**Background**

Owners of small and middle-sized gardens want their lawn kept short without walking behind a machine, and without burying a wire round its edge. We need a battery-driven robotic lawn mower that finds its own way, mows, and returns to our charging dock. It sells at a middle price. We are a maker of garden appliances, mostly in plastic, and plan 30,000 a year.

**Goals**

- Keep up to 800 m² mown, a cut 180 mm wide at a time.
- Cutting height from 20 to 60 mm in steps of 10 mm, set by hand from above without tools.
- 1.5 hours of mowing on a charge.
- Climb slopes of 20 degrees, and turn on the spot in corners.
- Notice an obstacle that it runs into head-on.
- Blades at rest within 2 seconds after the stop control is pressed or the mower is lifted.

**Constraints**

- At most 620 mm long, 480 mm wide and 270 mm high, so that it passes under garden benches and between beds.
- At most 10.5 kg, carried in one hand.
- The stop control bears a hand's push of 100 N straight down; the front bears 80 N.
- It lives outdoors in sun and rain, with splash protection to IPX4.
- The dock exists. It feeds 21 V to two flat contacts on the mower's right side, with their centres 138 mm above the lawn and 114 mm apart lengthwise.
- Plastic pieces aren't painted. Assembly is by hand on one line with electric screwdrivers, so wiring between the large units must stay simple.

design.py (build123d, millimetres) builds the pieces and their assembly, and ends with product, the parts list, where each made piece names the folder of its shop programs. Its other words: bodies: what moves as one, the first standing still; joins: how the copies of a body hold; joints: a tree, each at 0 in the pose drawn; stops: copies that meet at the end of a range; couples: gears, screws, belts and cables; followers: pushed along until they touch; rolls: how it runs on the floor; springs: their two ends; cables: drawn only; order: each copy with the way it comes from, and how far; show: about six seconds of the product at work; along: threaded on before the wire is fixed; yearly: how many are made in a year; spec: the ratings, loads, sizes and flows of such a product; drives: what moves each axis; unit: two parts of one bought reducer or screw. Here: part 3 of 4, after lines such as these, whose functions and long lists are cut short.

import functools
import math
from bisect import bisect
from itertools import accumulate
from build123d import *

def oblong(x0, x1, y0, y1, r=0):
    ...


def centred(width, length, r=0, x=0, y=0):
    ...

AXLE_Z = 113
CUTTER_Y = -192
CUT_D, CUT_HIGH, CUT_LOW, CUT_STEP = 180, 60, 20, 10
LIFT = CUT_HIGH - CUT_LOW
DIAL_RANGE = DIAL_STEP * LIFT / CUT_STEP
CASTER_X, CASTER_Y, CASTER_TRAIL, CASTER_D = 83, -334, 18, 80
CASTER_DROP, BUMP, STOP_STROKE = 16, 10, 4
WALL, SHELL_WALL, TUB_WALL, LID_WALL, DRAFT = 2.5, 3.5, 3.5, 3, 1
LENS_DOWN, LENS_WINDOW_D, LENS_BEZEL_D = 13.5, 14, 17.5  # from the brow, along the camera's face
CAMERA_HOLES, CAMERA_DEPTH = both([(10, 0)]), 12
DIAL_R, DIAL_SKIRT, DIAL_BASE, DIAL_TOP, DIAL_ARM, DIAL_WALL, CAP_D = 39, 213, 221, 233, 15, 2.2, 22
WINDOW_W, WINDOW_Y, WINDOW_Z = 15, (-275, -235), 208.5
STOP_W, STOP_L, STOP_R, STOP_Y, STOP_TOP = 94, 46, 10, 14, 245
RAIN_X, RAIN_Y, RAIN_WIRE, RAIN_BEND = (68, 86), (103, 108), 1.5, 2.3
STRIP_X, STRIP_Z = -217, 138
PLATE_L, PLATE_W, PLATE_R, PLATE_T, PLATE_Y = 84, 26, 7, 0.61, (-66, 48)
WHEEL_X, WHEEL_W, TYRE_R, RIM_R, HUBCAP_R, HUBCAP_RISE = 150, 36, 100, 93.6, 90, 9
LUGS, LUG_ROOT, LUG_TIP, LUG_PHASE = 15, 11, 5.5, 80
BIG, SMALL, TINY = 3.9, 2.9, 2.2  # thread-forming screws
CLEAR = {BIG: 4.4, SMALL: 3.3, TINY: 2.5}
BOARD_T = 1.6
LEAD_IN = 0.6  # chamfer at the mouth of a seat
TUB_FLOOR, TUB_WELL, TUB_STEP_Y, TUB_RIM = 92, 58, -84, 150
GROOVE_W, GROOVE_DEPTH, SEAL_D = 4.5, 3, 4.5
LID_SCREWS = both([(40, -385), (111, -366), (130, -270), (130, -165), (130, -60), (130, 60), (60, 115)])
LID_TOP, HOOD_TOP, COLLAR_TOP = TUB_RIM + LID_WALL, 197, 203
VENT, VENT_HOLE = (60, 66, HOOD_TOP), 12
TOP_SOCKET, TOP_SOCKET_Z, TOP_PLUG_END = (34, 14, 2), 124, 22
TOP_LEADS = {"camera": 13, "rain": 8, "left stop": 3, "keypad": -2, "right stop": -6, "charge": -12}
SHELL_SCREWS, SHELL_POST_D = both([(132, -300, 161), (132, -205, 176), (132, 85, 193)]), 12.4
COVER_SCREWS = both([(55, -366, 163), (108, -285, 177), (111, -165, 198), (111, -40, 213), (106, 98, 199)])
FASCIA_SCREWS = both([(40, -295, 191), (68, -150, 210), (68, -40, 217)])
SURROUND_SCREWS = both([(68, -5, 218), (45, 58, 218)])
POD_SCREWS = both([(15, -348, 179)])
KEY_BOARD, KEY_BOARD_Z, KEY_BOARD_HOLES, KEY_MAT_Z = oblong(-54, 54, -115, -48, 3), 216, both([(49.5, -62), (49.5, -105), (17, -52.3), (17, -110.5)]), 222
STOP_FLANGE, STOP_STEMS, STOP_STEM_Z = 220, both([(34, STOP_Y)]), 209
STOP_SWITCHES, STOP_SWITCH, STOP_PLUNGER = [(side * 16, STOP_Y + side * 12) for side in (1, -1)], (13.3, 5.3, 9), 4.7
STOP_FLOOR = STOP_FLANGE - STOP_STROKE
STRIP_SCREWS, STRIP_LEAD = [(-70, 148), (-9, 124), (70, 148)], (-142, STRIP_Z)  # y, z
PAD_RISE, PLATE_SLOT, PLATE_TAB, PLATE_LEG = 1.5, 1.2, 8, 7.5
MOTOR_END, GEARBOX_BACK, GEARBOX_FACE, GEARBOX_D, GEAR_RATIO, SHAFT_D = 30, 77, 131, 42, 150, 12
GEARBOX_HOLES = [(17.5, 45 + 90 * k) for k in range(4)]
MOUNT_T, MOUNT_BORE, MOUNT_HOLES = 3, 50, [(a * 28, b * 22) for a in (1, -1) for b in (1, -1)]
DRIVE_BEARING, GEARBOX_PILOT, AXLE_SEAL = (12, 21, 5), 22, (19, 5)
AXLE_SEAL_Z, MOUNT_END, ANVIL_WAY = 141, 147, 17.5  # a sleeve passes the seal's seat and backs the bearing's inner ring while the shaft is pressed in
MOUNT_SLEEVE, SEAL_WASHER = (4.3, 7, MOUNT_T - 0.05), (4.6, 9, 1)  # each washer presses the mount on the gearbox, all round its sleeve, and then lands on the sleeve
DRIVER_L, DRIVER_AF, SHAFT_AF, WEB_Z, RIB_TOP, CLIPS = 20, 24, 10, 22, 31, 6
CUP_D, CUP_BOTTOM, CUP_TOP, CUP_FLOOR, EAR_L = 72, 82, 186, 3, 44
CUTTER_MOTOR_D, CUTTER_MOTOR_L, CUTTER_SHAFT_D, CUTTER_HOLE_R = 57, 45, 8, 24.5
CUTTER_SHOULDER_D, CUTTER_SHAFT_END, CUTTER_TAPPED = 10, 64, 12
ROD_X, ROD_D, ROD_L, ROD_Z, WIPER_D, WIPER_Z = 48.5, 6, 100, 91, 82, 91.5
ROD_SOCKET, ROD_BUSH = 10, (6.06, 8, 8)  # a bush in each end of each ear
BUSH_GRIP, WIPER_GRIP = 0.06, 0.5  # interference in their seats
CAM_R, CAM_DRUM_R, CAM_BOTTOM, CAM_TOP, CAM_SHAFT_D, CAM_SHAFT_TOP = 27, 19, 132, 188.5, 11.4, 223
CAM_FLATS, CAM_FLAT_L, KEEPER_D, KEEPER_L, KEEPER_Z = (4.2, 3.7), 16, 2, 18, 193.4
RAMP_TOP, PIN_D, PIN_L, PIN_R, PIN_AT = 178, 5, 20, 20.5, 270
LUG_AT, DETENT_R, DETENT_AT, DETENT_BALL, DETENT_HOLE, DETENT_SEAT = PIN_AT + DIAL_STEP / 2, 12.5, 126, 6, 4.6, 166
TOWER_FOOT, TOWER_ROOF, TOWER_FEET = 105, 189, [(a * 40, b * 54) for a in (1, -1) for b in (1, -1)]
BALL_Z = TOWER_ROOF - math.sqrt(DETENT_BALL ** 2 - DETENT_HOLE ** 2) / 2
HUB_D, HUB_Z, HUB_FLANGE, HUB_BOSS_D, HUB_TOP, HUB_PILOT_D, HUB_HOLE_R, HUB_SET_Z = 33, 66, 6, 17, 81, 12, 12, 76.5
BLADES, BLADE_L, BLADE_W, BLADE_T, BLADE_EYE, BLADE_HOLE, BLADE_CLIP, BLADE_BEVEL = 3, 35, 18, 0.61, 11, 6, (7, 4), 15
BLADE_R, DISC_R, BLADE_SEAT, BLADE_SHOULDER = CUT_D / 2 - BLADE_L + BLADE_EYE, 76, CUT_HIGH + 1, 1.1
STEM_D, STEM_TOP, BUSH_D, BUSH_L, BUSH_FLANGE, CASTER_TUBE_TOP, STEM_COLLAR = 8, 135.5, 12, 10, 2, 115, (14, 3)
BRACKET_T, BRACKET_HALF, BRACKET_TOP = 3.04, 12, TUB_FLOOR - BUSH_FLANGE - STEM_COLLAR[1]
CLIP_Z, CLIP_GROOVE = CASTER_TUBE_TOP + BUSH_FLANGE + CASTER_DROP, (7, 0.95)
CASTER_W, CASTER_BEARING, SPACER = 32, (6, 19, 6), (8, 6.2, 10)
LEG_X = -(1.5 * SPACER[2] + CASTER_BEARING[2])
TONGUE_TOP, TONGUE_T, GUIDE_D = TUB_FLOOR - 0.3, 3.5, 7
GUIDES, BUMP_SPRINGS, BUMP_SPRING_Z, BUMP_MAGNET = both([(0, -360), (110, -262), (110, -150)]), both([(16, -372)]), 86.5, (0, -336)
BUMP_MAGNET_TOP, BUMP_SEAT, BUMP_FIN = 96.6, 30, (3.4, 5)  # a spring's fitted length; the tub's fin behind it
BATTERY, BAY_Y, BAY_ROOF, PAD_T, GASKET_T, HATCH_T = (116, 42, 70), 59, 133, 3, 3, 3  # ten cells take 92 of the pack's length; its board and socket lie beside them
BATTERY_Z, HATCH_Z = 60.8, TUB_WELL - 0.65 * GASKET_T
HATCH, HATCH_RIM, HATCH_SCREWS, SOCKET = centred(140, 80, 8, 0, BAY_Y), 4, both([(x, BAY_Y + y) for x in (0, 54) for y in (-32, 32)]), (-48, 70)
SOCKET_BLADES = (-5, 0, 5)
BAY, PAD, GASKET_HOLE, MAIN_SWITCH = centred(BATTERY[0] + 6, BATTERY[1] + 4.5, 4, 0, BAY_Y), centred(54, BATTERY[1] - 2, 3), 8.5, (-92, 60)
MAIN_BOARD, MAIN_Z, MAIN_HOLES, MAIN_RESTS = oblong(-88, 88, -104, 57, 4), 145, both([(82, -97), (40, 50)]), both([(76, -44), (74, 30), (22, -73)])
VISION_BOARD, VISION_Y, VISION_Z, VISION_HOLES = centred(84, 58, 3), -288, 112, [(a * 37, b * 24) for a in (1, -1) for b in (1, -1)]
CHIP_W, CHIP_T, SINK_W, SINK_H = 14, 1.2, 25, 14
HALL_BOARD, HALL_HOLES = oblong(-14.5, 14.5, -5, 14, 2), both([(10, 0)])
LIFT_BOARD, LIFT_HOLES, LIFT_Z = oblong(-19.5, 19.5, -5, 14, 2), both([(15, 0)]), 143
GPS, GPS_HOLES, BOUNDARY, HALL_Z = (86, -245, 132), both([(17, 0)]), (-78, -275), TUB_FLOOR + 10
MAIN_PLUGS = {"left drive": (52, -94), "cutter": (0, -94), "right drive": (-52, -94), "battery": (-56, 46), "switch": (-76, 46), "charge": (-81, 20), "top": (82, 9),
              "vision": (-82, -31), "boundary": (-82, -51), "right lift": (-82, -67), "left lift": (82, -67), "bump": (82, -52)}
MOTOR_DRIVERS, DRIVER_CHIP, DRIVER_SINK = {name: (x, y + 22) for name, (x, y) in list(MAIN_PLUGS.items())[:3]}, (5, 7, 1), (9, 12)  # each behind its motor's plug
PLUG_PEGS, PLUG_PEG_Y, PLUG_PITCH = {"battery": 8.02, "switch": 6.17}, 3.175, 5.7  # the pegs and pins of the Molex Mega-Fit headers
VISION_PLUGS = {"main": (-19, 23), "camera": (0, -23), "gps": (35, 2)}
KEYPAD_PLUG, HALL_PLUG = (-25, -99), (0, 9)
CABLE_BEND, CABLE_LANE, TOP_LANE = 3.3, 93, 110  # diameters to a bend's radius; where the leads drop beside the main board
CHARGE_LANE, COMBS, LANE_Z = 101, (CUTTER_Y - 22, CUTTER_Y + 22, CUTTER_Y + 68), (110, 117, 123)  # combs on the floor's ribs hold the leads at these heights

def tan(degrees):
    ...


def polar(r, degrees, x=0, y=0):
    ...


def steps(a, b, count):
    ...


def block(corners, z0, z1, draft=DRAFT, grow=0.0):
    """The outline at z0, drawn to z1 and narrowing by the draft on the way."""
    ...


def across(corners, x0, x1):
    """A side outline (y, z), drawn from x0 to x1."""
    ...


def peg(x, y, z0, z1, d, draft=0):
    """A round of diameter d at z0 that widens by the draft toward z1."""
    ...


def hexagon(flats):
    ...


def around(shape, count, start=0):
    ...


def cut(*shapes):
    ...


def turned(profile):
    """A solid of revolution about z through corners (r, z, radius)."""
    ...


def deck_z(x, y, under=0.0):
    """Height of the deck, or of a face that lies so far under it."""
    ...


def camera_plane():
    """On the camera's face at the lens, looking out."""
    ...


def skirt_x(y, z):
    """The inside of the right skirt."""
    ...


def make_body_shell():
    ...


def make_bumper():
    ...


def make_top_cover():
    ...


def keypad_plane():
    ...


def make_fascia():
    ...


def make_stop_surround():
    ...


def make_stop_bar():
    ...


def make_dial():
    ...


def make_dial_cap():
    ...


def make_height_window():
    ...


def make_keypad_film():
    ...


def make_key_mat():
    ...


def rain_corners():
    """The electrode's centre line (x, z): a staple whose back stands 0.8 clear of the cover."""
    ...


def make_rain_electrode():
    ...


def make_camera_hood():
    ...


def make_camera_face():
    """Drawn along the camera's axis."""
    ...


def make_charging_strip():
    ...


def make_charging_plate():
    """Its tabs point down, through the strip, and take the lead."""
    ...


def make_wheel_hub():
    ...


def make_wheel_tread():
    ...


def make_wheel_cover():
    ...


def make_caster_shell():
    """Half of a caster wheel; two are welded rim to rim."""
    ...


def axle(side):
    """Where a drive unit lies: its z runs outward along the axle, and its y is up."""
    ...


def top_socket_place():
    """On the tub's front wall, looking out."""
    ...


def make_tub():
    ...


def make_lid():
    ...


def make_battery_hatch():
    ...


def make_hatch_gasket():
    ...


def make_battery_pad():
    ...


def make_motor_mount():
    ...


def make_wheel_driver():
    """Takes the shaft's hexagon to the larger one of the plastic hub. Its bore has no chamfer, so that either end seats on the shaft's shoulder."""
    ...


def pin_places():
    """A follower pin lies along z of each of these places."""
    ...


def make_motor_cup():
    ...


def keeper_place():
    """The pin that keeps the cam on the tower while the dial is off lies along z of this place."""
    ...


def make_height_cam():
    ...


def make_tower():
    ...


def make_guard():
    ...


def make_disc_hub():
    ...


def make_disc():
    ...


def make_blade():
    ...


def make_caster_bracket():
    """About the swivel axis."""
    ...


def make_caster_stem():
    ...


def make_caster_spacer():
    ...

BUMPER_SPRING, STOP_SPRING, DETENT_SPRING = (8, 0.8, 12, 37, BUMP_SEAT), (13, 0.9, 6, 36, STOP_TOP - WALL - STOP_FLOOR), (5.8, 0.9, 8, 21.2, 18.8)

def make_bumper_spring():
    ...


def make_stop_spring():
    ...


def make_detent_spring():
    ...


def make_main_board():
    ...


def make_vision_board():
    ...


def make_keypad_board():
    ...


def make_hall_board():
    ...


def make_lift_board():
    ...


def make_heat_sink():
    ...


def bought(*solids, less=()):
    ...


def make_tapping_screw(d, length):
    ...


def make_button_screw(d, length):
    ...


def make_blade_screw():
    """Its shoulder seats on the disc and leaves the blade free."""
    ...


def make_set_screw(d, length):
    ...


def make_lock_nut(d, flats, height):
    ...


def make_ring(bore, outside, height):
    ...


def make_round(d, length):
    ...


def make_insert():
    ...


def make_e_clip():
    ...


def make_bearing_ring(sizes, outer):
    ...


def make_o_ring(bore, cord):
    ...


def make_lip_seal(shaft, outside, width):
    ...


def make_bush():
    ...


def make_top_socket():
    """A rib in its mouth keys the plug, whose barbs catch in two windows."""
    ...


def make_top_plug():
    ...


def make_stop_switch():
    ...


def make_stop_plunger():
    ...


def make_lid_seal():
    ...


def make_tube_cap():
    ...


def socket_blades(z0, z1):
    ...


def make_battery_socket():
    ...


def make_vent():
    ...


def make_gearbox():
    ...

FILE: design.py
def make_gearbox_output():
    end, step = WHEEL_X + WEB_Z - 0.5, WHEEL_X + WEB_Z - DRIVER_L
    tip = turned([(SHAFT_AF / 2 - 1, end), (SHAFT_D / 2 + 1, end - 3), (SHAFT_D / 2 + 1, end)])  # leads the wheel driver on
    return bought(peg(0, 0, GEARBOX_BACK + 10, GEARBOX_FACE - 12.1, GEARBOX_D - 10), turned([(0, GEARBOX_BACK + 10), (SHAFT_D / 2, GEARBOX_BACK + 10), (SHAFT_D / 2, step - 0.6), (SHAFT_D / 2 - 0.2, step), (0, step)]),
                  block(hexagon(SHAFT_AF), WHEEL_X, end, 0), less=[peg(0, 0, end - 16, end, 5), tip])


def make_drive_motor():
    return bought(peg(0, 0, MOTOR_END + 7, GEARBOX_BACK, GEARBOX_D), peg(0, 0, MOTOR_END, MOTOR_END + 7, GEARBOX_D - 3),
                  less=[peg(0, 0, MOTOR_END + 11, GEARBOX_BACK - 4, 21), peg(0, 0, MOTOR_END + 4, GEARBOX_BACK, 5.05)])


def make_drive_rotor():
    return bought(peg(0, 0, MOTOR_END + 11.1, GEARBOX_BACK - 4.1, 20), peg(0, 0, MOTOR_END + 5, GEARBOX_BACK + 3, 5), peg(0, 0, GEARBOX_BACK + 3, GEARBOX_BACK + 9.5, 8))


def make_cutter_motor():
    face = CUP_BOTTOM + CUP_FLOOR
    return bought(peg(0, 0, face, face + LEAD_IN, CUTTER_MOTOR_D - 2 * LEAD_IN, 45), peg(0, 0, face + LEAD_IN, face + CUTTER_MOTOR_L, CUTTER_MOTOR_D), peg(0, 0, face - 2, face, 25),
                  less=[peg(0, 0, face + 8, face + CUTTER_MOTOR_L - 9, 29), peg(0, 0, face - 2, face + CUTTER_MOTOR_L - 2, CUTTER_SHOULDER_D + 0.05), *around(peg(CUTTER_HOLE_R, 0, face, face + 8, 4), 6)])


def make_cutter_rotor():
    """A screw in the shaft's end draws the hub against its shoulder."""
    face, end = CUP_BOTTOM + CUP_FLOOR, CUTTER_SHAFT_END
    return bought(peg(0, 0, face + 8.1, face + CUTTER_MOTOR_L - 9.1, 28), peg(0, 0, HUB_TOP, face + CUTTER_MOTOR_L - 3, CUTTER_SHOULDER_D), peg(0, 0, end + LEAD_IN, HUB_TOP, CUTTER_SHAFT_D),
                  peg(0, 0, end, end + LEAD_IN, CUTTER_SHAFT_D - 2 * LEAD_IN, 45),
                  less=[block(oblong(CUTTER_SHAFT_D / 2 - 0.5, 6, -5, 5), end, HUB_TOP - 1, 0), peg(0, 0, end, end + CUTTER_TAPPED, 4)])


def make_battery():
    with BuildPart() as pack:
        Box(*BATTERY, align=(Align.CENTER, Align.CENTER, Align.MIN))
        fillet(pack.edges().filter_by(Axis.Z), 6)
        cut(*[Pos(0, -BAY_Y, -BATTERY_Z) * blade for blade in socket_blades(BAY_ROOF - 12, BAY_ROOF)])
    return pack.part


def make_rocker_switch():
    lug = across([(9, -WALL - 0.05), (10.1, -WALL - 0.05), (9, -10)], -3, 3)
    return bought(block(centred(19, 12.7), 0, -11, 0), block(centred(21, 15), 0, 2, 0), block(centred(16.6, 10), 2, 4, 0), *around(lug, 2, 90),
                  *[block(centred(0.8, 4.8, 0, x), -11, -17, 0) for x in (-3.5, 3.5)])


def make_camera():
    return bought(block(centred(25, 17, 2), -CAMERA_DEPTH - 1.2, -CAMERA_DEPTH, 0), peg(0, 0, -CAMERA_DEPTH, -5, 14), peg(0, 0, -5, -1.2, 12),
                  less=[peg(0, 0, -1.2, -3, 9, -35), *[peg(x, y, -20, 0, CLEAR[TINY]) for x, y in CAMERA_HOLES]])


def make_driver_sink():
    width, height = DRIVER_SINK
    return bought(block(centred(width, width), 0, height, 0), less=[block(centred(1.2, width, 0, x), 1.5, height, 0) for x in steps(-3.05, 3.05, 3)])


def make_module(plan, holes, lump):
    return bought(block(plan, 0, BOARD_T, 0), block(centred(*lump[:2], 1), BOARD_T, BOARD_T + lump[2], 0), less=[peg(x, y, 0, BOARD_T, 3.2) for x, y in holes])


# ================================================================ places
SIDES = (1, -1)  # left, right
FLIP = Rot(180, 0, 0)
CUTTER = Pos(0, CUTTER_Y)
CASTERS = [Pos(side * CASTER_X, CASTER_Y) for side in SIDES]
CASTER_AXLES = [caster * Pos(0, CASTER_TRAIL, CASTER_D / 2) * Rot(0, 90, 0) for caster in CASTERS]
WHEELS = [axle(side) * Pos(0, 0, WHEEL_X) * Rot(0, 0, LUG_PHASE) for side in SIDES]
PIVOTS = [CUTTER * Rot(0, 0, 360 * k / BLADES) * Pos(BLADE_R, 0) for k in range(BLADES)]
# Each Hall board turns its back, where the switch is, to its magnet: two over the casters, one over the bumper
HALLS = [caster * Pos(0, 0, LIFT_Z) for caster in CASTERS] + [Pos(*BUMP_MAGNET, HALL_Z)]
KEY_BOARD_UNDER = KEY_BOARD_Z - BOARD_T

if __name__ == "__main__":
    long_screw, short_screw, tiny_screw = make_tapping_screw(BIG, 13), make_tapping_screw(SMALL, 9.5), make_tapping_screw(TINY, 6.5)
    m4x8, m4x10, m4x12, m5x16, m6x45 = (make_button_screw(*size) for size in ((4, 8), (4, 10), (4, 12), (5, 16), (6, 45)))
    hub, tread, wheel_cover, driver, mount = make_wheel_hub(), make_wheel_tread(), make_wheel_cover(), make_wheel_driver(), make_motor_mount()
    gearbox, output, motor, rotor = make_gearbox(), make_gearbox_output(), make_drive_motor(), make_drive_rotor()
    stem, bracket, shell, spacer, bush = make_caster_stem(), make_caster_bracket(), make_caster_shell(), make_caster_spacer(), make_bush()
    blade, insert, plate, pad, magnet, electrode = make_blade(), make_insert(), make_charging_plate(), make_battery_pad(), make_round(6, 3), make_rain_electrode()
    bearing_z, half_spacer = GEARBOX_FACE + MOUNT_T, SPACER[2] / 2
    assembly = Compound(children=[
        Pos() * make_tub(),  # Tub-1
        Pos(0, 0, TUB_RIM - GROOVE_DEPTH + SEAL_D / 2) * make_lid_seal(),  # Lid seal-1
        Pos() * make_lid(),  # Lid-1
        *[Pos(x, y, LID_TOP) * long_screw for x, y in LID_SCREWS],  # Lid screw
        top_socket_place() * make_top_socket(),  # Top socket-1
        top_socket_place() * make_top_plug(),  # Top plug-1
        Pos(*VENT) * make_vent(),  # Vent-1
        Pos() * make_body_shell(),  # Body shell-1
        *[Pos(x, y, z - WALL) * FLIP * long_screw for x, y, z in SHELL_SCREWS],  # Shell screw
        Pos() * make_charging_strip(),  # Charging strip-1

        *[Plane((STRIP_X - PAD_RISE, y, STRIP_Z), x_dir=(0, 1, 0), z_dir=(-1, 0, 0)).location * plate for y in PLATE_Y],  # Charging plate
        *[Pos(skirt_x(y, z) + 0.12, y, z) * Rot(0, 90, 0) * short_screw for y, z in STRIP_SCREWS],  # Strip screw
        Pos() * make_top_cover(),  # Top cover-1
        *[Pos(0, y, deck_z(RAIN_X[0], y) - deck_z(RAIN_X[0], RAIN_Y[0])) * electrode for y in RAIN_Y],  # Rain electrode
        Pos() * make_fascia(),  # Fascia-1
        *[Pos(x, y, z - 2.2) * FLIP * short_screw for x, y, z in FASCIA_SCREWS],  # Fascia screw
        *[Pos(x, y, z - 2.2) * FLIP * short_screw for x, y, z in COVER_SCREWS],  # Cover screw
        Pos(0, 0, WINDOW_Z) * make_height_window(),  # Height window-1
        keypad_plane() * make_keypad_film(),  # Keypad film-1
        Pos() * make_key_mat(),  # Key mat-1
        Pos(0, 0, KEY_BOARD_UNDER) * make_keypad_board(),  # Keypad board-1
        *[Pos(x, y, KEY_BOARD_UNDER) * FLIP * short_screw for x, y in KEY_BOARD_HOLES],  # Keypad screw
        Pos() * make_stop_surround(),  # Stop surround-1
        *[Pos(x, y, z - 2.2) * FLIP * short_screw for x, y, z in SURROUND_SCREWS],  # Surround screw
        Pos(0, STOP_Y) * make_stop_bar(),  # Stop bar-1
        *[Pos(x, y, STOP_FLOOR) * make_stop_spring() for x, y in STOP_STEMS],  # Stop spring
        *[Pos(x, y, STOP_FLOOR) * make_stop_switch() for x, y in STOP_SWITCHES],  # Stop switch
        *[Pos(x, y, STOP_FLOOR) * make_stop_plunger() for x, y in STOP_SWITCHES],  # Stop plunger
        Pos() * make_camera_hood(),  # Camera hood-1
        *[Pos(x, y, z - 2.2) * FLIP * short_screw for x, y, z in POD_SCREWS],  # Hood screw
        camera_plane().location * make_camera_face(),  # Camera face-1
        camera_plane().location * make_camera(),  # Camera-1
        camera_plane().location * Pos(0, 0, -1) * make_round(LENS_WINDOW_D, 1),  # Lens window-1
        *[camera_plane().location * Pos(x, y, -CAMERA_DEPTH - 1.2) * FLIP * tiny_screw for x, y in CAMERA_HOLES],  # Camera screw
        Pos() * make_bumper(),  # Bumper-1
        *[Pos(x, y, BUMP_SPRING_Z) * Rot(-90, 0, 0) * make_bumper_spring() for x, y in BUMP_SPRINGS],  # Bumper spring
        Pos(*BUMP_MAGNET, BUMP_MAGNET_TOP - 3) * magnet,  # Bumper magnet-1
        *[Pos(x, y, TONGUE_TOP - TONGUE_T - 1.2) * make_ring(4.3, 12, 1) for x, y in GUIDES],  # Guide washer
        *[Pos(x, y, TONGUE_TOP - TONGUE_T - 1.2) * FLIP * long_screw for x, y in GUIDES],  # Guide screw
        *[axle(side) * mount for side in SIDES],  # Motor mount
        *[axle(side) * Pos(x, y, bearing_z) * long_screw for side in SIDES for x, y in MOUNT_HOLES],  # Mount screw
        *[axle(side) * Pos(0, 0, GEARBOX_FACE - 1.5) * make_o_ring(49, 2) for side in SIDES],  # Mount O-ring
        *[axle(side) * Pos(*polar(*place), GEARBOX_FACE) * make_ring(*MOUNT_SLEEVE) for side in SIDES for place in GEARBOX_HOLES],  # Mount sleeve
        *[axle(side) * Pos(*polar(*place), bearing_z) * make_ring(*SEAL_WASHER) for side in SIDES for place in GEARBOX_HOLES],  # Sealing washer
        *[axle(side) * gearbox for side in SIDES],  # Gearbox
        *[axle(side) * Rot(0, 0, LUG_PHASE) * output for side in SIDES],  # Gearbox output
        *[axle(side) * motor for side in SIDES],  # Drive motor
        *[axle(side) * rotor for side in SIDES],  # Drive rotor
        *[axle(side) * Pos(*polar(*place), bearing_z + SEAL_WASHER[2]) * m4x12 for side in SIDES for place in GEARBOX_HOLES],  # Gearbox screw
        *[axle(side) * Pos(0, 0, bearing_z) * make_bearing_ring(DRIVE_BEARING, True) for side in SIDES],  # Axle bearing outer
        *[axle(side) * Pos(0, 0, bearing_z) * make_bearing_ring(DRIVE_BEARING, False) for side in SIDES],  # Axle bearing inner
        *[axle(side) * Pos(0, 0, AXLE_SEAL_Z) * make_lip_seal(SHAFT_D, *AXLE_SEAL) for side in SIDES],  # Axle seal
        *[wheel * Pos(0, 0, WEB_Z - DRIVER_L) * driver for wheel in WHEELS],  # Wheel driver
        *[wheel * hub for wheel in WHEELS],  # Wheel hub
        *[wheel * tread for wheel in WHEELS],  # Wheel tread
        *[wheel * Pos(0, 0, WEB_Z + WALL) * make_ring(5.3, 15, 1.2) for wheel in WHEELS],  # Wheel washer
        *[wheel * Pos(0, 0, WEB_Z + WALL + 1.2) * m5x16 for wheel in WHEELS],  # Wheel screw
        *[wheel * wheel_cover for wheel in WHEELS],  # Wheel cover
        *[caster * place * bush for caster in CASTERS for place in (Pos(0, 0, TUB_FLOOR), Pos(0, 0, CASTER_TUBE_TOP) * FLIP)],  # Caster bush
        *[caster * stem for caster in CASTERS],  # Caster stem
        *[caster * Pos(0, 0, CLIP_Z) * Rot(0, 0, -90) * make_e_clip() for caster in CASTERS],  # Stem clip
        *[caster * Pos(0, 0, STEM_TOP) * magnet for caster in CASTERS],  # Stem magnet
        *[caster * make_tube_cap() for caster in CASTERS],  # Tube cap
        *[caster * bracket for caster in CASTERS],  # Caster bracket
        *[caster * Pos(0, 0, BRACKET_TOP - BRACKET_T) * FLIP * m4x10 for caster in CASTERS],  # Stem screw
        *[place * half * shell for place in CASTER_AXLES for half in (Pos(), FLIP)],  # Caster shell
        *[place * half * Pos(0, 0, half_spacer) * make_bearing_ring(CASTER_BEARING, True) for place in CASTER_AXLES for half in (Pos(), FLIP)],  # Caster bearing outer
        *[place * half * Pos(0, 0, half_spacer) * make_bearing_ring(CASTER_BEARING, False) for place in CASTER_AXLES for half in (Pos(), FLIP)],  # Caster bearing inner
        *[place * Pos(0, 0, z) * spacer for place in CASTER_AXLES for z in (-half_spacer, LEG_X)],  # Caster spacer
        *[place * Pos(0, 0, half_spacer + CASTER_BEARING[2]) * m6x45 for place in CASTER_AXLES],  # Caster axle
        *[place * Pos(0, 0, LEG_X - BRACKET_T) * FLIP * make_lock_nut(6, 10, 7) for place in CASTER_AXLES],  # Caster nut
        CUTTER * Pos(0, 0, WIPER_Z) * make_lip_seal(CUP_D - 0.2, WIPER_D, 7),  # Wiper-1
        *[CUTTER * Pos(side * ROD_X, 0, ROD_Z) * make_round(ROD_D, ROD_L) for side in SIDES],  # Guide rod
        CUTTER * make_tower(),  # Tower-1
        *[CUTTER * Pos(x, y, TOWER_FOOT + WALL) * long_screw for x, y in TOWER_FEET],  # Tower screw
        CUTTER * make_height_cam(),  # Height cam-1
        CUTTER * keeper_place() * make_round(KEEPER_D, KEEPER_L),  # Keeper pin-1
        CUTTER * Pos(*polar(DETENT_R, DETENT_AT), DETENT_SEAT) * make_detent_spring(),  # Detent spring-1
        CUTTER * Pos(*polar(DETENT_R, DETENT_AT), BALL_Z) * bought(Solid.make_sphere(DETENT_BALL / 2)),  # Detent ball-1
        CUTTER * Pos(0, 0, COLLAR_TOP - 1.6) * make_o_ring(11, 2),  # Dial O-ring-1
        CUTTER * make_dial(),  # Dial-1
        CUTTER * Pos(0, 0, CAM_SHAFT_TOP + 3) * long_screw,  # Dial screw-1
        CUTTER * Pos(0, 0, DIAL_TOP - 1.5) * make_dial_cap(),  # Dial cap-1
        CUTTER * make_motor_cup(),  # Motor cup-1
        *[CUTTER * place * make_round(PIN_D, PIN_L) for place in pin_places()],  # Follower pin
        *[CUTTER * Pos(side * ROD_X, 0, z) * make_ring(ROD_BUSH[0], ROD_BUSH[1] + BUSH_GRIP, ROD_BUSH[2]) for z in (CUP_TOP - ROD_BUSH[2], CUP_TOP - EAR_L) for side in SIDES],  # Guide bush
        CUTTER * make_cutter_motor(),  # Cutter motor-1
        CUTTER * Pos(0, 0, CUP_BOTTOM + CUP_FLOOR + 1) * make_o_ring(CUTTER_MOTOR_D, 2),  # Motor O-ring-1
        CUTTER * make_cutter_rotor(),  # Cutter rotor-1
        *[CUTTER * Pos(*polar(CUTTER_HOLE_R, 120 * k), CUP_BOTTOM) * FLIP * m4x10 for k in range(3)],  # Motor screw
        CUTTER * make_guard(),  # Guard-1
        *[CUTTER * Pos(*polar(CUTTER_HOLE_R, 60 + 120 * k), CUP_BOTTOM - WALL) * FLIP * m4x12 for k in range(3)],  # Guard screw
        CUTTER * make_disc_hub(),  # Disc hub-1
        CUTTER * Pos(CUTTER_SHAFT_D / 2 + 4.5, 0, HUB_SET_Z) * Rot(0, 90, 0) * make_set_screw(4, 5),  # Set screw-1
        CUTTER * Pos(0, 0, HUB_Z - WALL - 1) * make_ring(4.3, 12, 1),  # Hub washer-1
        CUTTER * Pos(0, 0, HUB_Z - WALL - 1) * FLIP * m4x10,  # Hub screw-1
        CUTTER * make_disc(),  # Disc-1
        *[CUTTER * Pos(*polar(HUB_HOLE_R, 60 + 120 * k), HUB_Z - WALL) * FLIP * m4x8 for k in range(3)],  # Disc screw
        *[pivot * Pos(0, 0, BLADE_SEAT) * FLIP * insert for pivot in PIVOTS],  # Blade insert
        *[pivot * Pos(0, 0, CUT_HIGH) * blade for pivot in PIVOTS],  # Blade
        *[pivot * Pos(0, 0, BLADE_SEAT) * FLIP * make_blade_screw() for pivot in PIVOTS],  # Blade screw
        Pos(0, BAY_Y, BATTERY_Z) * make_battery(),  # Battery-1
        Pos() * make_battery_socket(),  # Battery socket-1
        *[Pos(0, BAY_Y, z) * pad for z in (BATTERY_Z - PAD_T, BATTERY_Z + BATTERY[2])],  # Battery pad
        Pos(0, 0, TUB_WELL - GASKET_T) * make_hatch_gasket(),  # Hatch gasket-1
        Pos() * make_battery_hatch(),  # Battery hatch-1
        *[Pos(x, y, TUB_WELL) * FLIP * insert for x, y in HATCH_SCREWS],  # Hatch insert
        *[Pos(x, y, HATCH_Z - HATCH_T) * FLIP * m4x12 for x, y in HATCH_SCREWS],  # Hatch screw
        Pos(*MAIN_SWITCH, TUB_WELL) * Rot(0, 0, 90) * FLIP * make_rocker_switch(),  # Main switch-1
        Pos(0, 0, MAIN_Z) * make_main_board(),  # Main board-1
        *[Pos(x, y, MAIN_Z + BOARD_T) * bought(block(centred(*DRIVER_CHIP[:2]), 0, DRIVER_CHIP[2], 0)) for x, y in MOTOR_DRIVERS.values()],  # Motor driver
        *[Pos(x, y, MAIN_Z + BOARD_T + DRIVER_CHIP[2]) * make_driver_sink() for x, y in MOTOR_DRIVERS.values()],  # Driver sink
        *[Pos(x, y, MAIN_Z + BOARD_T) * short_screw for x, y in MAIN_HOLES],  # Main board screw
        Pos(0, VISION_Y, VISION_Z) * make_vision_board(),  # Vision board-1
        Pos(0, VISION_Y, VISION_Z + BOARD_T) * bought(block(centred(CHIP_W, CHIP_W), 0, CHIP_T, 0)),  # Vision processor-1
        Pos(0, VISION_Y, VISION_Z + BOARD_T + CHIP_T) * make_heat_sink(),  # Heat sink-1
        *[Pos(x, y + VISION_Y, VISION_Z + BOARD_T) * short_screw for x, y in VISION_HOLES],  # Vision board screw
        *[place * make_lift_board() for place in HALLS[:2]],  # Lift board
        HALLS[2] * make_hall_board(),  # Hall board-1
        *[place * Pos(x, y, BOARD_T) * short_screw for place, holes in zip(HALLS, (LIFT_HOLES, LIFT_HOLES, HALL_HOLES)) for x, y in holes],  # Hall screw
        Pos(*GPS) * make_module(centred(42, 28, 2), GPS_HOLES, (25, 25, 4)),  # GPS module-1
        *[Pos(*GPS) * Pos(x, y, BOARD_T) * short_screw for x, y in GPS_HOLES],  # Module screw
        Pos(*BOUNDARY, HALL_Z) * make_module(centred(28, 16, 2), HALL_HOLES, (8, 8, 4)),  # Boundary sensor-1
        *[Pos(*BOUNDARY, HALL_Z) * Pos(x, y, BOARD_T) * short_screw for x, y in HALL_HOLES],  # Module screw
    ])


# ================================================================ the product
def copies(name, first, last=None):
    """Copies 1 to first of a piece, or first to last."""
    return [f"{name}-{k}" for k in (range(1, first + 1) if last is None else range(first, last + 1))]


def made(material, finish):
    return {"material": material, "finish": finish}


def put(what, way=None, travel=40):
    step = {"put": [what] if isinstance(what, str) else list(what)}
    return {**step, "from": list(way), "travel": travel} if way else step


def group(name, *each):
    return {"group": name, "steps": list(each)}


def tapped(d, pitch, start, end):
    return {"male": False, "d": d, "pitch": pitch, "from": list(start), "to": list(end)}


UP, DOWN, FORE = (0, 0, 1), (0, 0, -1), (0, -1, 0)
GREY, BLACK, WHITE, TURQUOISE = "#4a4a4c plastic", "#1e1e20 plastic", "#f0f0f0 plastic", "#62dfee plastic"
GEARMOTOR = "planetary gearbox 42 mm 150:1 with brushless motor 18 V 20 W and Hall sensors"
CUTTER_MOTOR = "brushless motor 57 mm 18 V 40 W 3000 rpm, 1.9 ohm, with Hall sensors and shaft seal"
STOP_SWITCH_NAME = "sealed long-stroke microswitch with leads, IP67, normally closed, opens after 1 mm of 4.7"
MOTOR_FACE = CUP_BOTTOM + CUP_FLOOR
MADE = {
    "Tub": made("PP-GF30", BLACK), "Lid": made("PP-GF30", BLACK), "Battery hatch": made("PP-GF30", BLACK),
    "Hatch gasket": made("foam", "black foam"), "Battery pad": made("foam", "black foam"),
    "Body shell": made("ASA", GREY), "Bumper": made("ASA", GREY), "Top cover": made("ASA", GREY), "Fascia": made("ASA", GREY), "Stop surround": made("ASA", GREY),
    "Camera hood": made("ASA", GREY), "Camera face": made("ASA", GREY), "Stop bar": made("ASA", "#e0383e plastic"), "Dial": made("ASA", TURQUOISE), "Dial cap": made("silicone", TURQUOISE),
    "Height window": made("PC", "#b01014 plastic"), "Keypad film": made("PET", "#050505 plastic"), "Key mat": made("silicone", WHITE),
    "Rain electrode": made("stainless steel 304", "stainless steel"), "Charging strip": made("ASA", BLACK), "Charging plate": made("brass C260", "nickel"),
    "Motor mount": made("PA6-GF30", BLACK), "Wheel driver": made("sintered stainless steel", "stainless steel"), "Wheel hub": made("PP", BLACK), "Wheel tread": made("TPE", "black rubber"),
    "Wheel cover": made("ASA", TURQUOISE), "Caster stem": made("stainless steel 304", "stainless steel"), "Caster bracket": made("structural steel S355", "black paint"),
    "Caster shell": made("PA6", BLACK), "Caster spacer": made("stainless steel 304", "stainless steel"),
    "Tower": made("PA6-GF30", BLACK), "Height cam": made("acetal (POM)", "white plastic"), "Motor cup": made("PA6-GF30", BLACK), "Guard": made("PP-GF30", GREY),
    "Disc hub": made("aluminium 6061-T6", "aluminium"), "Disc": made("PP-GF30", BLACK), "Blade": made("stainless steel 420", "stainless steel"),
    **{name: made("stainless steel 304", "stainless steel") for name in ("Bumper spring", "Stop spring", "Detent spring")},
    **{name: made("FR4", "green plastic") for name in ("Main board", "Vision board", "Keypad board", "Hall board", "Lift board")}, "Heat sink": made("aluminium 6063-T6", "aluminium")}
STANDARD = {
    "TAPPING 3.9x13": ("Lid screw", "Shell screw", "Guide screw", "Mount screw", "Tower screw", "Dial screw"),
    "TAPPING 2.9x9.5": ("Strip screw", "Cover screw", "Fascia screw", "Keypad screw", "Surround screw", "Hood screw", "Main board screw", "Vision board screw", "Hall screw", "Module screw"),
    "TAPPING 2.2x6.5": ("Camera screw",), "ISO7380 M4x12": ("Hatch screw",), "ISO7380 M4x8 with locking patch": ("Disc screw",),
    "ISO7380 M4x10 with locking patch": ("Hub screw", "Stem screw", "Motor screw"), "ISO7380 M4x12 with locking patch": ("Gearbox screw", "Guard screw"),
    "ISO7380 M5x16 with locking patch": ("Wheel screw",), "ISO7380 M6x45": ("Caster axle",), "ISO4026 M4x5 with locking patch": ("Set screw",), "ISO7040 M6": ("Caster nut",),
    "INSERT M4x8": ("Blade insert", "Hatch insert"), "DIN6799 7": ("Stem clip",), "BALL 6": ("Detent ball",),
    "MAGNET 6x3 N42": ("Bumper magnet", "Stem magnet"), "ORING 49x2": ("Mount O-ring",), "ORING 11x2": ("Dial O-ring",), "ORING 57x2": ("Motor O-ring",),
    "BEARING 6801": ("Axle bearing outer", "Axle bearing inner"), "BEARING 626-2RS": ("Caster bearing outer", "Caster bearing inner")}
UNITS = {
    "Gearbox": (GEARMOTOR, "steel", "steel", 220, [tapped(4, 0.7, (*polar(*p), GEARBOX_FACE), (*polar(*p), GEARBOX_FACE - 10)) for p in GEARBOX_HOLES]),
    "Gearbox output": (GEARMOTOR, "steel", "steel", 130, [tapped(5, 0.8, (0, 0, WHEEL_X + WEB_Z - 0.5), (0, 0, WHEEL_X + WEB_Z - 16.5))]),
    "Drive motor": (GEARMOTOR, "steel", "zinc steel", 190, []), "Drive rotor": (GEARMOTOR, "steel", "steel", 60, []),
    "Cutter motor": (CUTTER_MOTOR, "steel", "black paint", 330, [tapped(4, 0.7, (*polar(CUTTER_HOLE_R, 60 * k), MOTOR_FACE), (*polar(CUTTER_HOLE_R, 60 * k), MOTOR_FACE + 8)) for k in range(6)]),
    "Cutter rotor": (CUTTER_MOTOR, "steel", "steel", 120, [tapped(4, 0.7, (0, 0, CUTTER_SHAFT_END), (0, 0, CUTTER_SHAFT_END + CUTTER_TAPPED))]),
    "Battery": ("lithium-ion battery pack 18 V 4 Ah, 5S2P 18650 in a closed case, with protection board, thermistor and three-pole socket in a compartment at one end", "ABS", "#1f4fa0 plastic", 560, []),
    "Camera": ("camera module 2 MP 3.3 V with M12 lens, 135 degrees", "ABS", "#1b2f8a plastic", 8, []), "Lens window": ("glass disc 14 x 1", "glass", "clear", 0.4, []),
    "Vision processor": ("vision processor with memory in package, BGA 14 x 14, 2 W", "epoxy", BLACK, 0.6, []),
    "Motor driver": ("MCT8316ZT brushless motor driver, VQFN 5 x 7, 8 A peak", "epoxy", BLACK, 0.1, []),
    "Driver sink": ("stick-on heat sink 9 x 9 x 12 with thermal tape", "aluminium 6063-T6", "aluminium", 1.4, []),
    "GPS module": ("GNSS receiver module 3.3 V with 25 mm patch antenna", "FR4", "#c9b48a plastic", 14, []), "Boundary sensor": ("magnetometer sensor module 3.3 V", "FR4", "green plastic", 3, []),
    "Main switch": ("sealed snap-in rocker switch 21 x 15 with panel gasket, IP65, 24 V 16 A", "PA6", BLACK, 5, []),
    "Battery socket": ("sealed snap-in battery socket with panel gasket and three blades, 24 V 16 A", "PA6", BLACK, 4, []),
    "Top socket": ("sealed snap-in panel socket with gasket, 16 poles, keyed, IP67, 3 A", "PA6", BLACK, 12, []), "Top plug": ("sealed latching cable plug, 16 poles, keyed, IP67, 3 A", "PA6", BLACK, 9, []),
    "Stop switch": (STOP_SWITCH_NAME, "PA6", BLACK, 1.5, []), "Stop plunger": (STOP_SWITCH_NAME, "acetal (POM)", "white plastic", 0.1, []),
    "Guide bush": ("self-lubricating polymer plain bearing 6 x 8 x 8", "acetal (POM)", "#707070 plastic", 0.3, []),
    "Mount sleeve": ("knurled compression limiter 4.3 x 7 x 2.95", "stainless steel 303", "stainless steel", 0.5, []),
    "Sealing washer": ("bonded sealing washer M4, 4.6 x 9 x 1, stainless with NBR lip", "stainless steel 304", "stainless steel", 0.3, []),
    "Guide rod": ("ground stainless shaft 6 h6 x 100", "stainless steel 420", "stainless steel", 22, []),
    "Follower pin": ("grooved pin ISO 8740 5 x 20", "stainless steel 303", "stainless steel", 3, []), "Keeper pin": ("spring pin ISO 8752 2 x 18", "spring steel", "steel", 0.3, []),
    "Lid seal": ("closed-cell sponge cord 4.5, joined into a ring", "foam", "white foam", 9, []), "Tube cap": ("round end cap 16.3 x 33, EPDM", "rubber EPDM", "black rubber", 3, []),
    "Axle seal": ("radial shaft seal 12 x 19 x 5 NBR", "rubber NBR", "black rubber", 2, []), "Wiper": ("unsprung wiper seal 72 x 82 x 7 NBR, greased", "rubber NBR", "black rubber", 9, []),
    "Vent": ("snap-in membrane vent plug for a 12 mm hole", "PA6", "white plastic", 2, []),
    "Caster bush": ("flanged sintered bronze bush 8 x 12 x 12, flange 16 x 2", "sintered bronze", "bronze", 6, []),
    "Blade screw": ("blade screw M4 x 10 with shoulder, hexagon socket and locking patch", "stainless steel 304", "stainless steel", 1.8, [{**tapped(4, 0.7, (0, 0, 0), (0, 0, -6.7)), "male": True}]),
    **dict.fromkeys(("Guide washer", "Hub washer"), ("washer DIN 9021 M4", "stainless steel 304", "stainless steel", 0.8, [])),
    "Wheel washer": ("washer DIN 9021 M5", "stainless steel 304", "stainless steel", 1.5, [])}
NAMES = ((1, "left"), (2, "right"))
BODIES = {
    "chassis": ["Tub-1"],
    **{f"{name} wheel": [f"{piece}-{n}" for piece in ("Wheel hub", "Wheel tread", "Wheel cover", "Wheel driver", "Wheel washer", "Wheel screw", "Gearbox output", "Axle bearing inner")] for n, name in NAMES},
    **{f"{name} rotor": [f"Drive rotor-{n}"] for n, name in NAMES},
    **{f"{name} caster": [*(f"{piece}-{n}" for piece in ("Caster stem", "Stem clip", "Stem magnet", "Caster bracket", "Stem screw", "Caster axle", "Caster nut")),
                          *copies("Caster spacer", 2 * n - 1, 2 * n), *copies("Caster bearing inner", 2 * n - 1, 2 * n)] for n, name in NAMES},
    **{f"{name} caster wheel": copies("Caster shell", 2 * n - 1, 2 * n) + copies("Caster bearing outer", 2 * n - 1, 2 * n) for n, name in NAMES},
    "dial": ["Height cam-1", "Keeper pin-1", "Dial-1", "Dial screw-1", "Dial cap-1", "Detent spring-1"], "detent": ["Detent ball-1"],
    "carriage": ["Motor cup-1", *copies("Follower pin", 2), *copies("Guide bush", 4), "Cutter motor-1", "Motor O-ring-1", "Guard-1", *copies("Motor screw", 3), *copies("Guard screw", 3)],
    "disc": ["Disc-1", "Disc hub-1", "Cutter rotor-1", "Set screw-1", "Hub washer-1", "Hub screw-1", *copies("Disc screw", 3), *copies("Blade insert", BLADES), *copies("Blade screw", BLADES)],
    **{f"blade {k + 1}": [f"Blade-{k + 1}"] for k in range(BLADES)},
    "bumper": ["Bumper-1", "Bumper magnet-1"], "stop bar": ["Stop bar-1"], **{f"{name} plunger": [f"Stop plunger-{n}"] for n, name in NAMES}}
# The wheel covers' and the bought parts' snaps let go from inside; magnets are glued with their south poles toward their switches
JOINS = [
    *[[piece, "Tub-1", "press"] for piece in (*copies("Caster bush", 4), *copies("Tube cap", 2), *copies("Hatch insert", len(HATCH_SCREWS)), "Wiper-1")],
    ["Main switch-1", "Tub-1", "snap"], ["Battery socket-1", "Tub-1", "snap"], ["Keeper pin-1", "Height cam-1", "press"], ["Motor O-ring-1", "Motor cup-1", "press"],
    ["Top socket-1", "Tub-1", "snap"], ["Top plug-1", "Top socket-1", "snap"], ["Vent-1", "Lid-1", "snap"],
    *[[piece, "Top cover-1", "glue"] for piece in copies("Rain electrode", 2)], *[[piece, "Charging strip-1", "glue"] for piece in copies("Charging plate", 2)],
    ["Height window-1", "Fascia-1", "glue"], ["Keypad film-1", "Fascia-1", "glue"], ["Camera face-1", "Camera hood-1", "glue"], ["Lens window-1", "Camera face-1", "glue"], ["Dial cap-1", "Dial screw-1", "press"],
    *[[piece, "Top cover-1", "glue"] for piece in copies("Stop switch", 2)], ["Bumper magnet-1", "Bumper-1", "glue"],
    *[[piece, "Motor cup-1", "press"] for piece in copies("Follower pin", 2) + copies("Guide bush", 4)], *[[f"Mount sleeve-{k + 1}", f"Motor mount-{k // 4 + 1}", "press"] for k in range(8)],
    *[[piece, "Disc-1", "press"] for piece in copies("Blade insert", BLADES)], *[[piece, "Battery-1", "glue"] for piece in copies("Battery pad", 2)],
    ["Vision processor-1", "Vision board-1", "solder"], ["Heat sink-1", "Vision processor-1", "glue"],
    *[join for n in (1, 2, 3) for join in ([f"Motor driver-{n}", "Main board-1", "solder"], [f"Driver sink-{n}", f"Motor driver-{n}", "glue"])],
    *[join for n in (1, 2) for join in (
        [f"Wheel tread-{n}", f"Wheel hub-{n}", "overmould"], [f"Wheel cover-{n}", f"Wheel hub-{n}", "snap"], [f"Axle seal-{n}", f"Motor mount-{n}", "press"],
        [f"Axle bearing outer-{n}", f"Motor mount-{n}", "press"], [f"Axle bearing inner-{n}", f"Gearbox output-{n}", "press"],
        [f"Stem magnet-{n}", f"Caster stem-{n}", "glue"], [f"Caster shell-{2 * n - 1}", f"Caster shell-{2 * n}", "weld"])],
    *[[f"Caster bearing outer-{k}", f"Caster shell-{k}", "press"] for k in range(1, 5)]]
DETENT = polar(DETENT_R, DETENT_AT, 0, CUTTER_Y)
JOINTS = [
    *[joint for (n, name), side in zip(NAMES, SIDES) for joint in (
        {"name": f"{name} drive", "type": "hinge", "on": "chassis", "moves": f"{name} wheel", "at": [side * WHEEL_X, 0, AXLE_Z], "axis": [1, 0, 0]},
        {"name": f"{name} rotor", "type": "hinge", "on": "chassis", "moves": f"{name} rotor", "at": [side * GEARBOX_BACK, 0, AXLE_Z], "axis": [1, 0, 0]},
        {"name": f"{name} swivel", "type": "turn-slide", "on": "chassis", "moves": f"{name} caster", "at": [side * CASTER_X, CASTER_Y, TUB_FLOOR], "axis": [0, 0, 1],
         "range": [-CASTER_DROP, 0], "lifted": True},  # it drops when the nose is lifted
        {"name": f"{name} caster roll", "type": "hinge", "on": f"{name} caster", "moves": f"{name} caster wheel", "at": [side * CASTER_X, CASTER_Y + CASTER_TRAIL, CASTER_D / 2], "axis": [1, 0, 0]})],
    {"name": "height dial", "type": "hinge", "on": "chassis", "moves": "dial", "at": [0, CUTTER_Y, COLLAR_TOP], "axis": [0, 0, 1], "range": [0, DIAL_RANGE], "holds_by": ["Detent ball-1", "Tower-1"]},
    {"name": "detent", "type": "slide", "on": "dial", "moves": "detent", "at": [*DETENT, BALL_Z], "axis": [0, 0, 1], "range": [-1.5, 0]},
    {"name": "cutter lift", "type": "slide", "on": "chassis", "moves": "carriage", "at": [0, CUTTER_Y, CUP_TOP], "axis": [0, 0, 1], "range": [-LIFT, 0]},
    {"name": "cutter", "type": "hinge", "on": "carriage", "moves": "disc", "at": [0, CUTTER_Y, MOTOR_FACE], "axis": [0, 0, 1]},
    *[{"name": f"blade {k + 1}", "type": "hinge", "on": "disc", "moves": f"blade {k + 1}", "at": [*polar(BLADE_R, 360 * k / BLADES, 0, CUTTER_Y), CUT_HIGH], "axis": [0, 0, 1]} for k in range(BLADES)],
    {"name": "bumper", "type": "slide", "on": "chassis", "moves": "bumper", "at": [0, GUIDES[0][1], TONGUE_TOP], "axis": [0, 1, 0], "range": [0, BUMP]},
    {"name": "stop", "type": "slide", "on": "chassis", "moves": "stop bar", "at": [0, STOP_Y, STOP_FLANGE], "axis": [0, 0, 1], "range": [-STOP_STROKE, 0]},
    *[{"name": f"{name} stop switch", "type": "slide", "on": "chassis", "moves": f"{name} plunger", "at": [*place, STOP_FLOOR + STOP_SWITCH[2]], "axis": [0, 0, 1], "range": [-STOP_PLUNGER, 0]}
      for (_, name), place in zip(NAMES, STOP_SWITCHES)]]
STOPS = [
    {"joint": "height dial", "at": 0, "between": ["Height cam-1", "Tower-1"]}, {"joint": "height dial", "at": DIAL_RANGE, "between": ["Height cam-1", "Tower-1"]},
    {"joint": "bumper", "at": 0, "between": ["Bumper-1", "Tub-1"]}, {"joint": "bumper", "at": BUMP, "between": ["Bumper-1", "Tub-1"]},
    {"joint": "stop", "at": 0, "between": ["Stop bar-1", "Stop surround-1"]}, {"joint": "stop", "at": -STOP_STROKE, "between": ["Stop bar-1", "Top cover-1"]},
    *[stop for n, name in NAMES for stop in ({"joint": f"{name} swivel.slide", "at": 0, "between": [f"Caster stem-{n}", f"Caster bush-{2 * n - 1}"]},
                                             {"joint": f"{name} swivel.slide", "at": -CASTER_DROP, "between": [f"Stem clip-{n}", f"Caster bush-{2 * n}"]})]]
SPRINGS = [
    *[{"copy": f"Bumper spring-{k + 1}", "from": ["bumper", [x, y, BUMP_SPRING_Z]], "to": ["chassis", [x, y + BUMPER_SPRING[4], BUMP_SPRING_Z]]} for k, (x, y) in enumerate(BUMP_SPRINGS)],
    *[{"copy": f"Stop spring-{k + 1}", "from": ["chassis", [x, y, STOP_FLOOR]], "to": ["stop bar", [x, y, STOP_TOP - WALL]]} for k, (x, y) in enumerate(STOP_STEMS)],
    {"copy": "Detent spring-1", "from": ["dial", [*DETENT, DETENT_SEAT]], "to": ["detent", [*DETENT, DETENT_SEAT + DETENT_SPRING[4]]]}]


def drive_steps(n, side):
    out, back = (side, 0, 0), (-side, 0, 0)
    return [group(f"drive {n}", put(f"Motor mount-{n}"), put(copies("Mount sleeve", 4 * n - 3, 4 * n), out), put([f"Axle bearing outer-{n}", f"Axle bearing inner-{n}"], back),
                  put([f"{piece}-{n}" for piece in ("Gearbox", "Gearbox output", "Drive motor", "Drive rotor")], back, 70), put(copies("Sealing washer", 4 * n - 3, 4 * n), out),
                  put(copies("Gearbox screw", 4 * n - 3, 4 * n), out), put(f"Axle seal-{n}", out), put(f"Mount O-ring-{n}", back, 120)),
            put(f"@drive {n}", out, 130), put(copies("Mount screw", 4 * n - 3, 4 * n), out)]


def caster_steps(n):
    a, b, out, back = 2 * n - 1, 2 * n, (1, 0, 0), (-1, 0, 0)
    return [group(f"caster wheel {n}", put(f"Caster shell-{a}"), put(f"Caster shell-{b}", back), put([f"Caster bearing outer-{a}", f"Caster bearing inner-{a}"], out),
                  put(f"Caster spacer-{a}", back), put([f"Caster bearing outer-{b}", f"Caster bearing inner-{b}"], back), put(f"Caster axle-{n}", out, 60), put(f"Caster spacer-{b}", back)),
            group(f"caster {n}", put(f"Caster stem-{n}"), put(f"Stem magnet-{n}", UP), put(f"Caster bracket-{n}", DOWN), put(f"Stem screw-{n}", DOWN), put(f"@caster wheel {n}", out, 70), put(f"Caster nut-{n}", back)),
            put(f"@caster {n}", DOWN, 80), put(f"Stem clip-{n}", (0, 1, 0), 14), put(f"Tube cap-{n}", UP)]


def wheel_steps(n, side):
    out = (side, 0, 0)
    return [group(f"wheel {n}", put(f"Wheel hub-{n}"), {"put": [f"Wheel tread-{n}"], "in_place": "poured"}), put(f"Wheel driver-{n}", out), put(f"@wheel {n}", out, 60),
            put(f"Wheel washer-{n}", out), put(f"Wheel screw-{n}", out), put(f"Wheel cover-{n}", out)]


LOOK = tuple(camera_plane().z_dir)
BEHIND = tuple(-camera_plane().z_dir)
ORDER = [
    put("Tub-1"), put(["Caster bush-1", "Caster bush-3", *copies("Hatch insert", len(HATCH_SCREWS)), "Main switch-1"], DOWN), put("Battery socket-1", DOWN, 100), put("Top socket-1", FORE),
    put(["Caster bush-2", "Caster bush-4", "Wiper-1"], UP, 80),
    group("cutter", put("Motor cup-1"), put(copies("Guide bush", 2), UP), put(copies("Guide bush", 3, 4), DOWN), put("Motor O-ring-1", UP, 110), put(["Cutter motor-1", "Cutter rotor-1"], UP, 130),
          put(copies("Motor screw", 3), DOWN), put("Disc hub-1", DOWN), put("Hub washer-1", DOWN), put("Hub screw-1", DOWN), put("Set screw-1", (1, 0, 0))),
    # The detent's ball lies in its bore until the tower is pinned on; the cup's bushes hold the rods upright for the tower
    group("tower", put("Height cam-1"), put("Detent spring-1", UP, 60), put("Detent ball-1", UP), put("Tower-1", UP, 130), put("Keeper pin-1", FORE)),
    put("@cutter", UP, 140), put(copies("Guide rod", 2), UP, 110), put("@tower", UP, 130), put(copies("Tower screw", 4), UP, 100), put(copies("Follower pin", 2), FORE),
    *drive_steps(1, 1), *drive_steps(2, -1),
    group("bumper", put("Bumper-1"), put(["Bumper magnet-1", *copies("Bumper spring", 2)], UP)), put("@bumper", DOWN, 80), put(copies("Guide washer", len(GUIDES)), DOWN), put(copies("Guide screw", len(GUIDES)), DOWN),
    *caster_steps(1), *caster_steps(2),
    group("vision", put("Vision board-1"), put("Vision processor-1", UP), put("Heat sink-1", UP)), put("@vision", UP, 60), put([*copies("Lift board", 2), "Hall board-1", "GPS module-1", "Boundary sensor-1"], UP, 60),
    group("main", put("Main board-1"), put(copies("Motor driver", 3), UP), put(copies("Driver sink", 3), UP)), put("@main", UP, 60),
    put([*copies("Vision board screw", 4), *copies("Hall screw", 6), *copies("Module screw", 4), *copies("Main board screw", 4)], UP, 60),
    group("lid", put("Lid-1"), put("Vent-1", UP)),  # every lead in the tub is plugged in by now, and the lid carries none
    put("Lid seal-1", UP), put("@lid", UP, 100), put([*copies("Lid screw", len(LID_SCREWS)), "Dial O-ring-1"], UP), *wheel_steps(1, 1), *wheel_steps(2, -1),
    group("strip", put("Charging strip-1"), put(copies("Charging plate", 2), (-1, 0, 0))),
    group("camera", put("Camera face-1"), put("Lens window-1", LOOK), put("Camera-1", BEHIND), put(copies("Camera screw", 2), BEHIND)),

    group("pod", put("Camera hood-1"), put("@camera", LOOK)),
    group("fascia", put("Fascia-1"), put(["Height window-1", "Keypad film-1"], UP), put("Key mat-1", DOWN), put("Keypad board-1", DOWN), put(copies("Keypad screw", len(KEY_BOARD_HOLES)), DOWN)),
    group("stop", put("Stop bar-1"), put(copies("Stop spring", 2), DOWN, 60)),
    group("top", put("Top cover-1"), put(copies("Rain electrode", 2), UP), *[put([f"Stop switch-{n}", f"Stop plunger-{n}"], UP) for n in (1, 2)],
          put("@pod", UP), put("@fascia", UP), put("@stop", UP), put("Stop surround-1", UP),
          put([*copies("Hood screw", 2), *copies("Fascia screw", 6), *copies("Surround screw", 4)], DOWN)),
    group("shell", put("Body shell-1"), put("@strip", (-1, 0, 0), 70), put(copies("Strip screw", 3), (1, 0, 0)), put("@top", UP, 90), put(copies("Cover screw", len(COVER_SCREWS)), DOWN)),
    put("Top plug-1", FORE, 20),
    put("@shell", UP, 210), put(copies("Shell screw", len(SHELL_SCREWS)), DOWN, 160), put("Dial-1", UP), put("Dial screw-1", UP), put("Dial cap-1", UP),
    put("Guard-1", DOWN, 70), put(copies("Guard screw", 3), DOWN), group("disc", put("Disc-1"), put(copies("Blade insert", BLADES), DOWN)), put("@disc", DOWN), put(copies("Disc screw", 3), DOWN),
    put(copies("Blade", BLADES), DOWN), put(copies("Blade screw", BLADES), DOWN),
    group("battery", put("Battery-1"), put("Battery pad-1", DOWN), put("Battery pad-2", UP)), put("@battery", DOWN, 100), put("Hatch gasket-1", DOWN), put("Battery hatch-1", DOWN), put(copies("Hatch screw", len(HATCH_SCREWS)), DOWN)]


def cable(d, *corners, on_carriage=0, finish="black rubber"):
    """Straight runs between the corners, with round bends; so many of its first points go with the cutter."""
    corners = [Vector(c) for c in corners]
    ways = [(b - a).normalized() for a, b in zip(corners, corners[1:])]
    points = [(corners[0], ways[0])]
    for corner, a, b in zip(corners[1:], ways, ways[1:]):
        back = CABLE_BEND * d * tan(a.get_angle(b) / 2)
        points += [(corner - a * back, a), (corner + b * back, b)]
    points.append((corners[-1], ways[-1]))
    return {"d": d, "finish": finish, "through": [["carriage" if k < on_carriage else "chassis", list(p), list(way)] for k, (p, way) in enumerate(points)]}


def from_plug(name, z, dy=0.0, dx=0.0):
    """Out of a plug of the main board, and up to z."""
    x, y = MAIN_PLUGS[name]
    return (x + dx, y + dy, MAIN_Z + BOARD_T + 5), (x + dx, y + dy, z)


def down_lane(name, z):
    """Out of a plug at the board's side, over its edge and down to z."""
    x, y = MAIN_PLUGS[name]
    lane = math.copysign(CABLE_LANE, x), y - 15
    return *from_plug(name, 164), (*lane, 164), (*lane, z)


def vision_plug(name, z):
    x, y = VISION_PLUGS[name]
    return (x, y + VISION_Y, z), (x, y + VISION_Y, VISION_Z + BOARD_T + 5)


def hall_plug(k, reach=12):
    return [(HALLS[k] * Pos(0, HALL_PLUG[1] + y, BOARD_T + 2.1)).position for y in (3 + reach, 3)]


def to_top_plug(name, dx=0.0, lying=LID_TOP + 2.5):
    """Over the lid's front edge and down into the top's plug."""
    x, y, z = (top_socket_place() * Pos(TOP_LEADS[name] + dx, TOP_SOCKET[1] / 2, TOP_PLUG_END - 5)).position
    return (x, y + 58 - 2 * abs(x), lying), (x, y, lying), (x, y, z)


def from_top_socket(x, dz, reach):
    """Out of the socket's back, inside the tub."""
    return [(top_socket_place() * Pos(x, dz, -12 - z)).position for z in (0, reach)]


def past_hood(x):
    """Off the lid's hood, and forward beside it."""
    return (x, -138, HOOD_TOP + 3), (x, -170, LID_TOP + 2.5), (x, -220 - 0.8 * abs(x), LID_TOP + 2.5)


def battery_wire(k, pin, z, finish):
    """From a blade of the battery's socket to a corner (x, y) of its plug on the main board."""
    x, y, (dx, dy) = SOCKET[0] + SOCKET_BLADES[k], SOCKET[1], (way * PLUG_PITCH / 2 for way in pin)
    return cable(2.2, (x, y, BAY_ROOF + WALL + 5), (x, y, z), *from_plug("battery", z, dy, dx)[::-1], finish=finish)


def charge_wire(k, finish, *from_plate):
    way = 1 - 2 * k
    y, z, lying = STRIP_LEAD[0], STRIP_LEAD[1] + way, LID_TOP + 3.5 + way
    return cable(1.6, *from_plate, (-207.5, -116.5, z), (-175.5, y, z), (-140 - way, y, z), (-140 - way, y - 4, 162 + way), (-112, -172, lying), (-112, -325, lying), *to_top_plug("charge", way, lying), finish=finish)


def inner_charge_wire(k, finish):
    way = 1 - 2 * k
    lane = LANE_Z[2] - 2 - way
    return cable(1.6, *from_top_socket(-12, -way, 10), (-55, -306, lane + 2), (-CHARGE_LANE, -300, lane), (-CHARGE_LANE, -60, lane), (-CHARGE_LANE, -25, 140 - way), (-CABLE_LANE, 32 + way, 140 - way),
                 (-CABLE_LANE, 32 + way, 165 - way), *from_plug("charge", 165 - way, 1.25 * way)[::-1], finish=finish)


def rain_wire(k):
    way, x, y = 2 * k - 1, RAIN_X[0], RAIN_Y[k]
    leg = rain_corners()[0][1] + deck_z(x, y) - deck_z(x, RAIN_Y[0])
    return cable(1.2, (x, y, leg), (x, y, leg - 6 - k), (87 + way, 76, HOOD_TOP + 3), *past_hood(87 + way), *to_top_plug("rain", way))


# Rails and what hangs on them
#   18 V, 15 A fuse, behind the main switch: three MCT8316Z drivers, which commutate by the motors' Hall sensors and limit them to 2.8 A (wheels) and 4.9 A (cutter); a shunt reads each
#   21 V, 3 A fuse: from the dock over the two charging plates, a shunt and a FET that the controller closes only while the pack's thermistor reads 0 to 45 C and the pack isn't full
#   5 V, 3 A (TPS5430), from the pack or the dock: the buzzer, and the vision board with its camera and GPS module
#   3.3 V, 0.8 A (AMS1117): controller, radio, inertial unit, keypad, boundary sensor, rain electrodes, stop switches, the motors' Hall sensors and three Hall boards (lift 2, bump 1)
#   Either stop switch, a break in its lead, or both casters hanging clears a latch, which cuts the three drivers' PWM and shorts all windings, until the controller arms it anew.
#   Each motor's cable holds its three phases and five wires for its Hall sensors. The battery's and the main switch's wires are 1.5 mm2.
# The top's leads are one loom with a 16-pole plug: camera 4, keypad 4, stop switches 4, rain 2, charge 2. They lie loose on the lid, and let the shell rise 210 while it is plugged in.
TAB_END, RED, CUP_LANE = STRIP_X - PAD_RISE + PLATE_LEG - 1, "#c02020 plastic", CUTTER_Y + 30.6
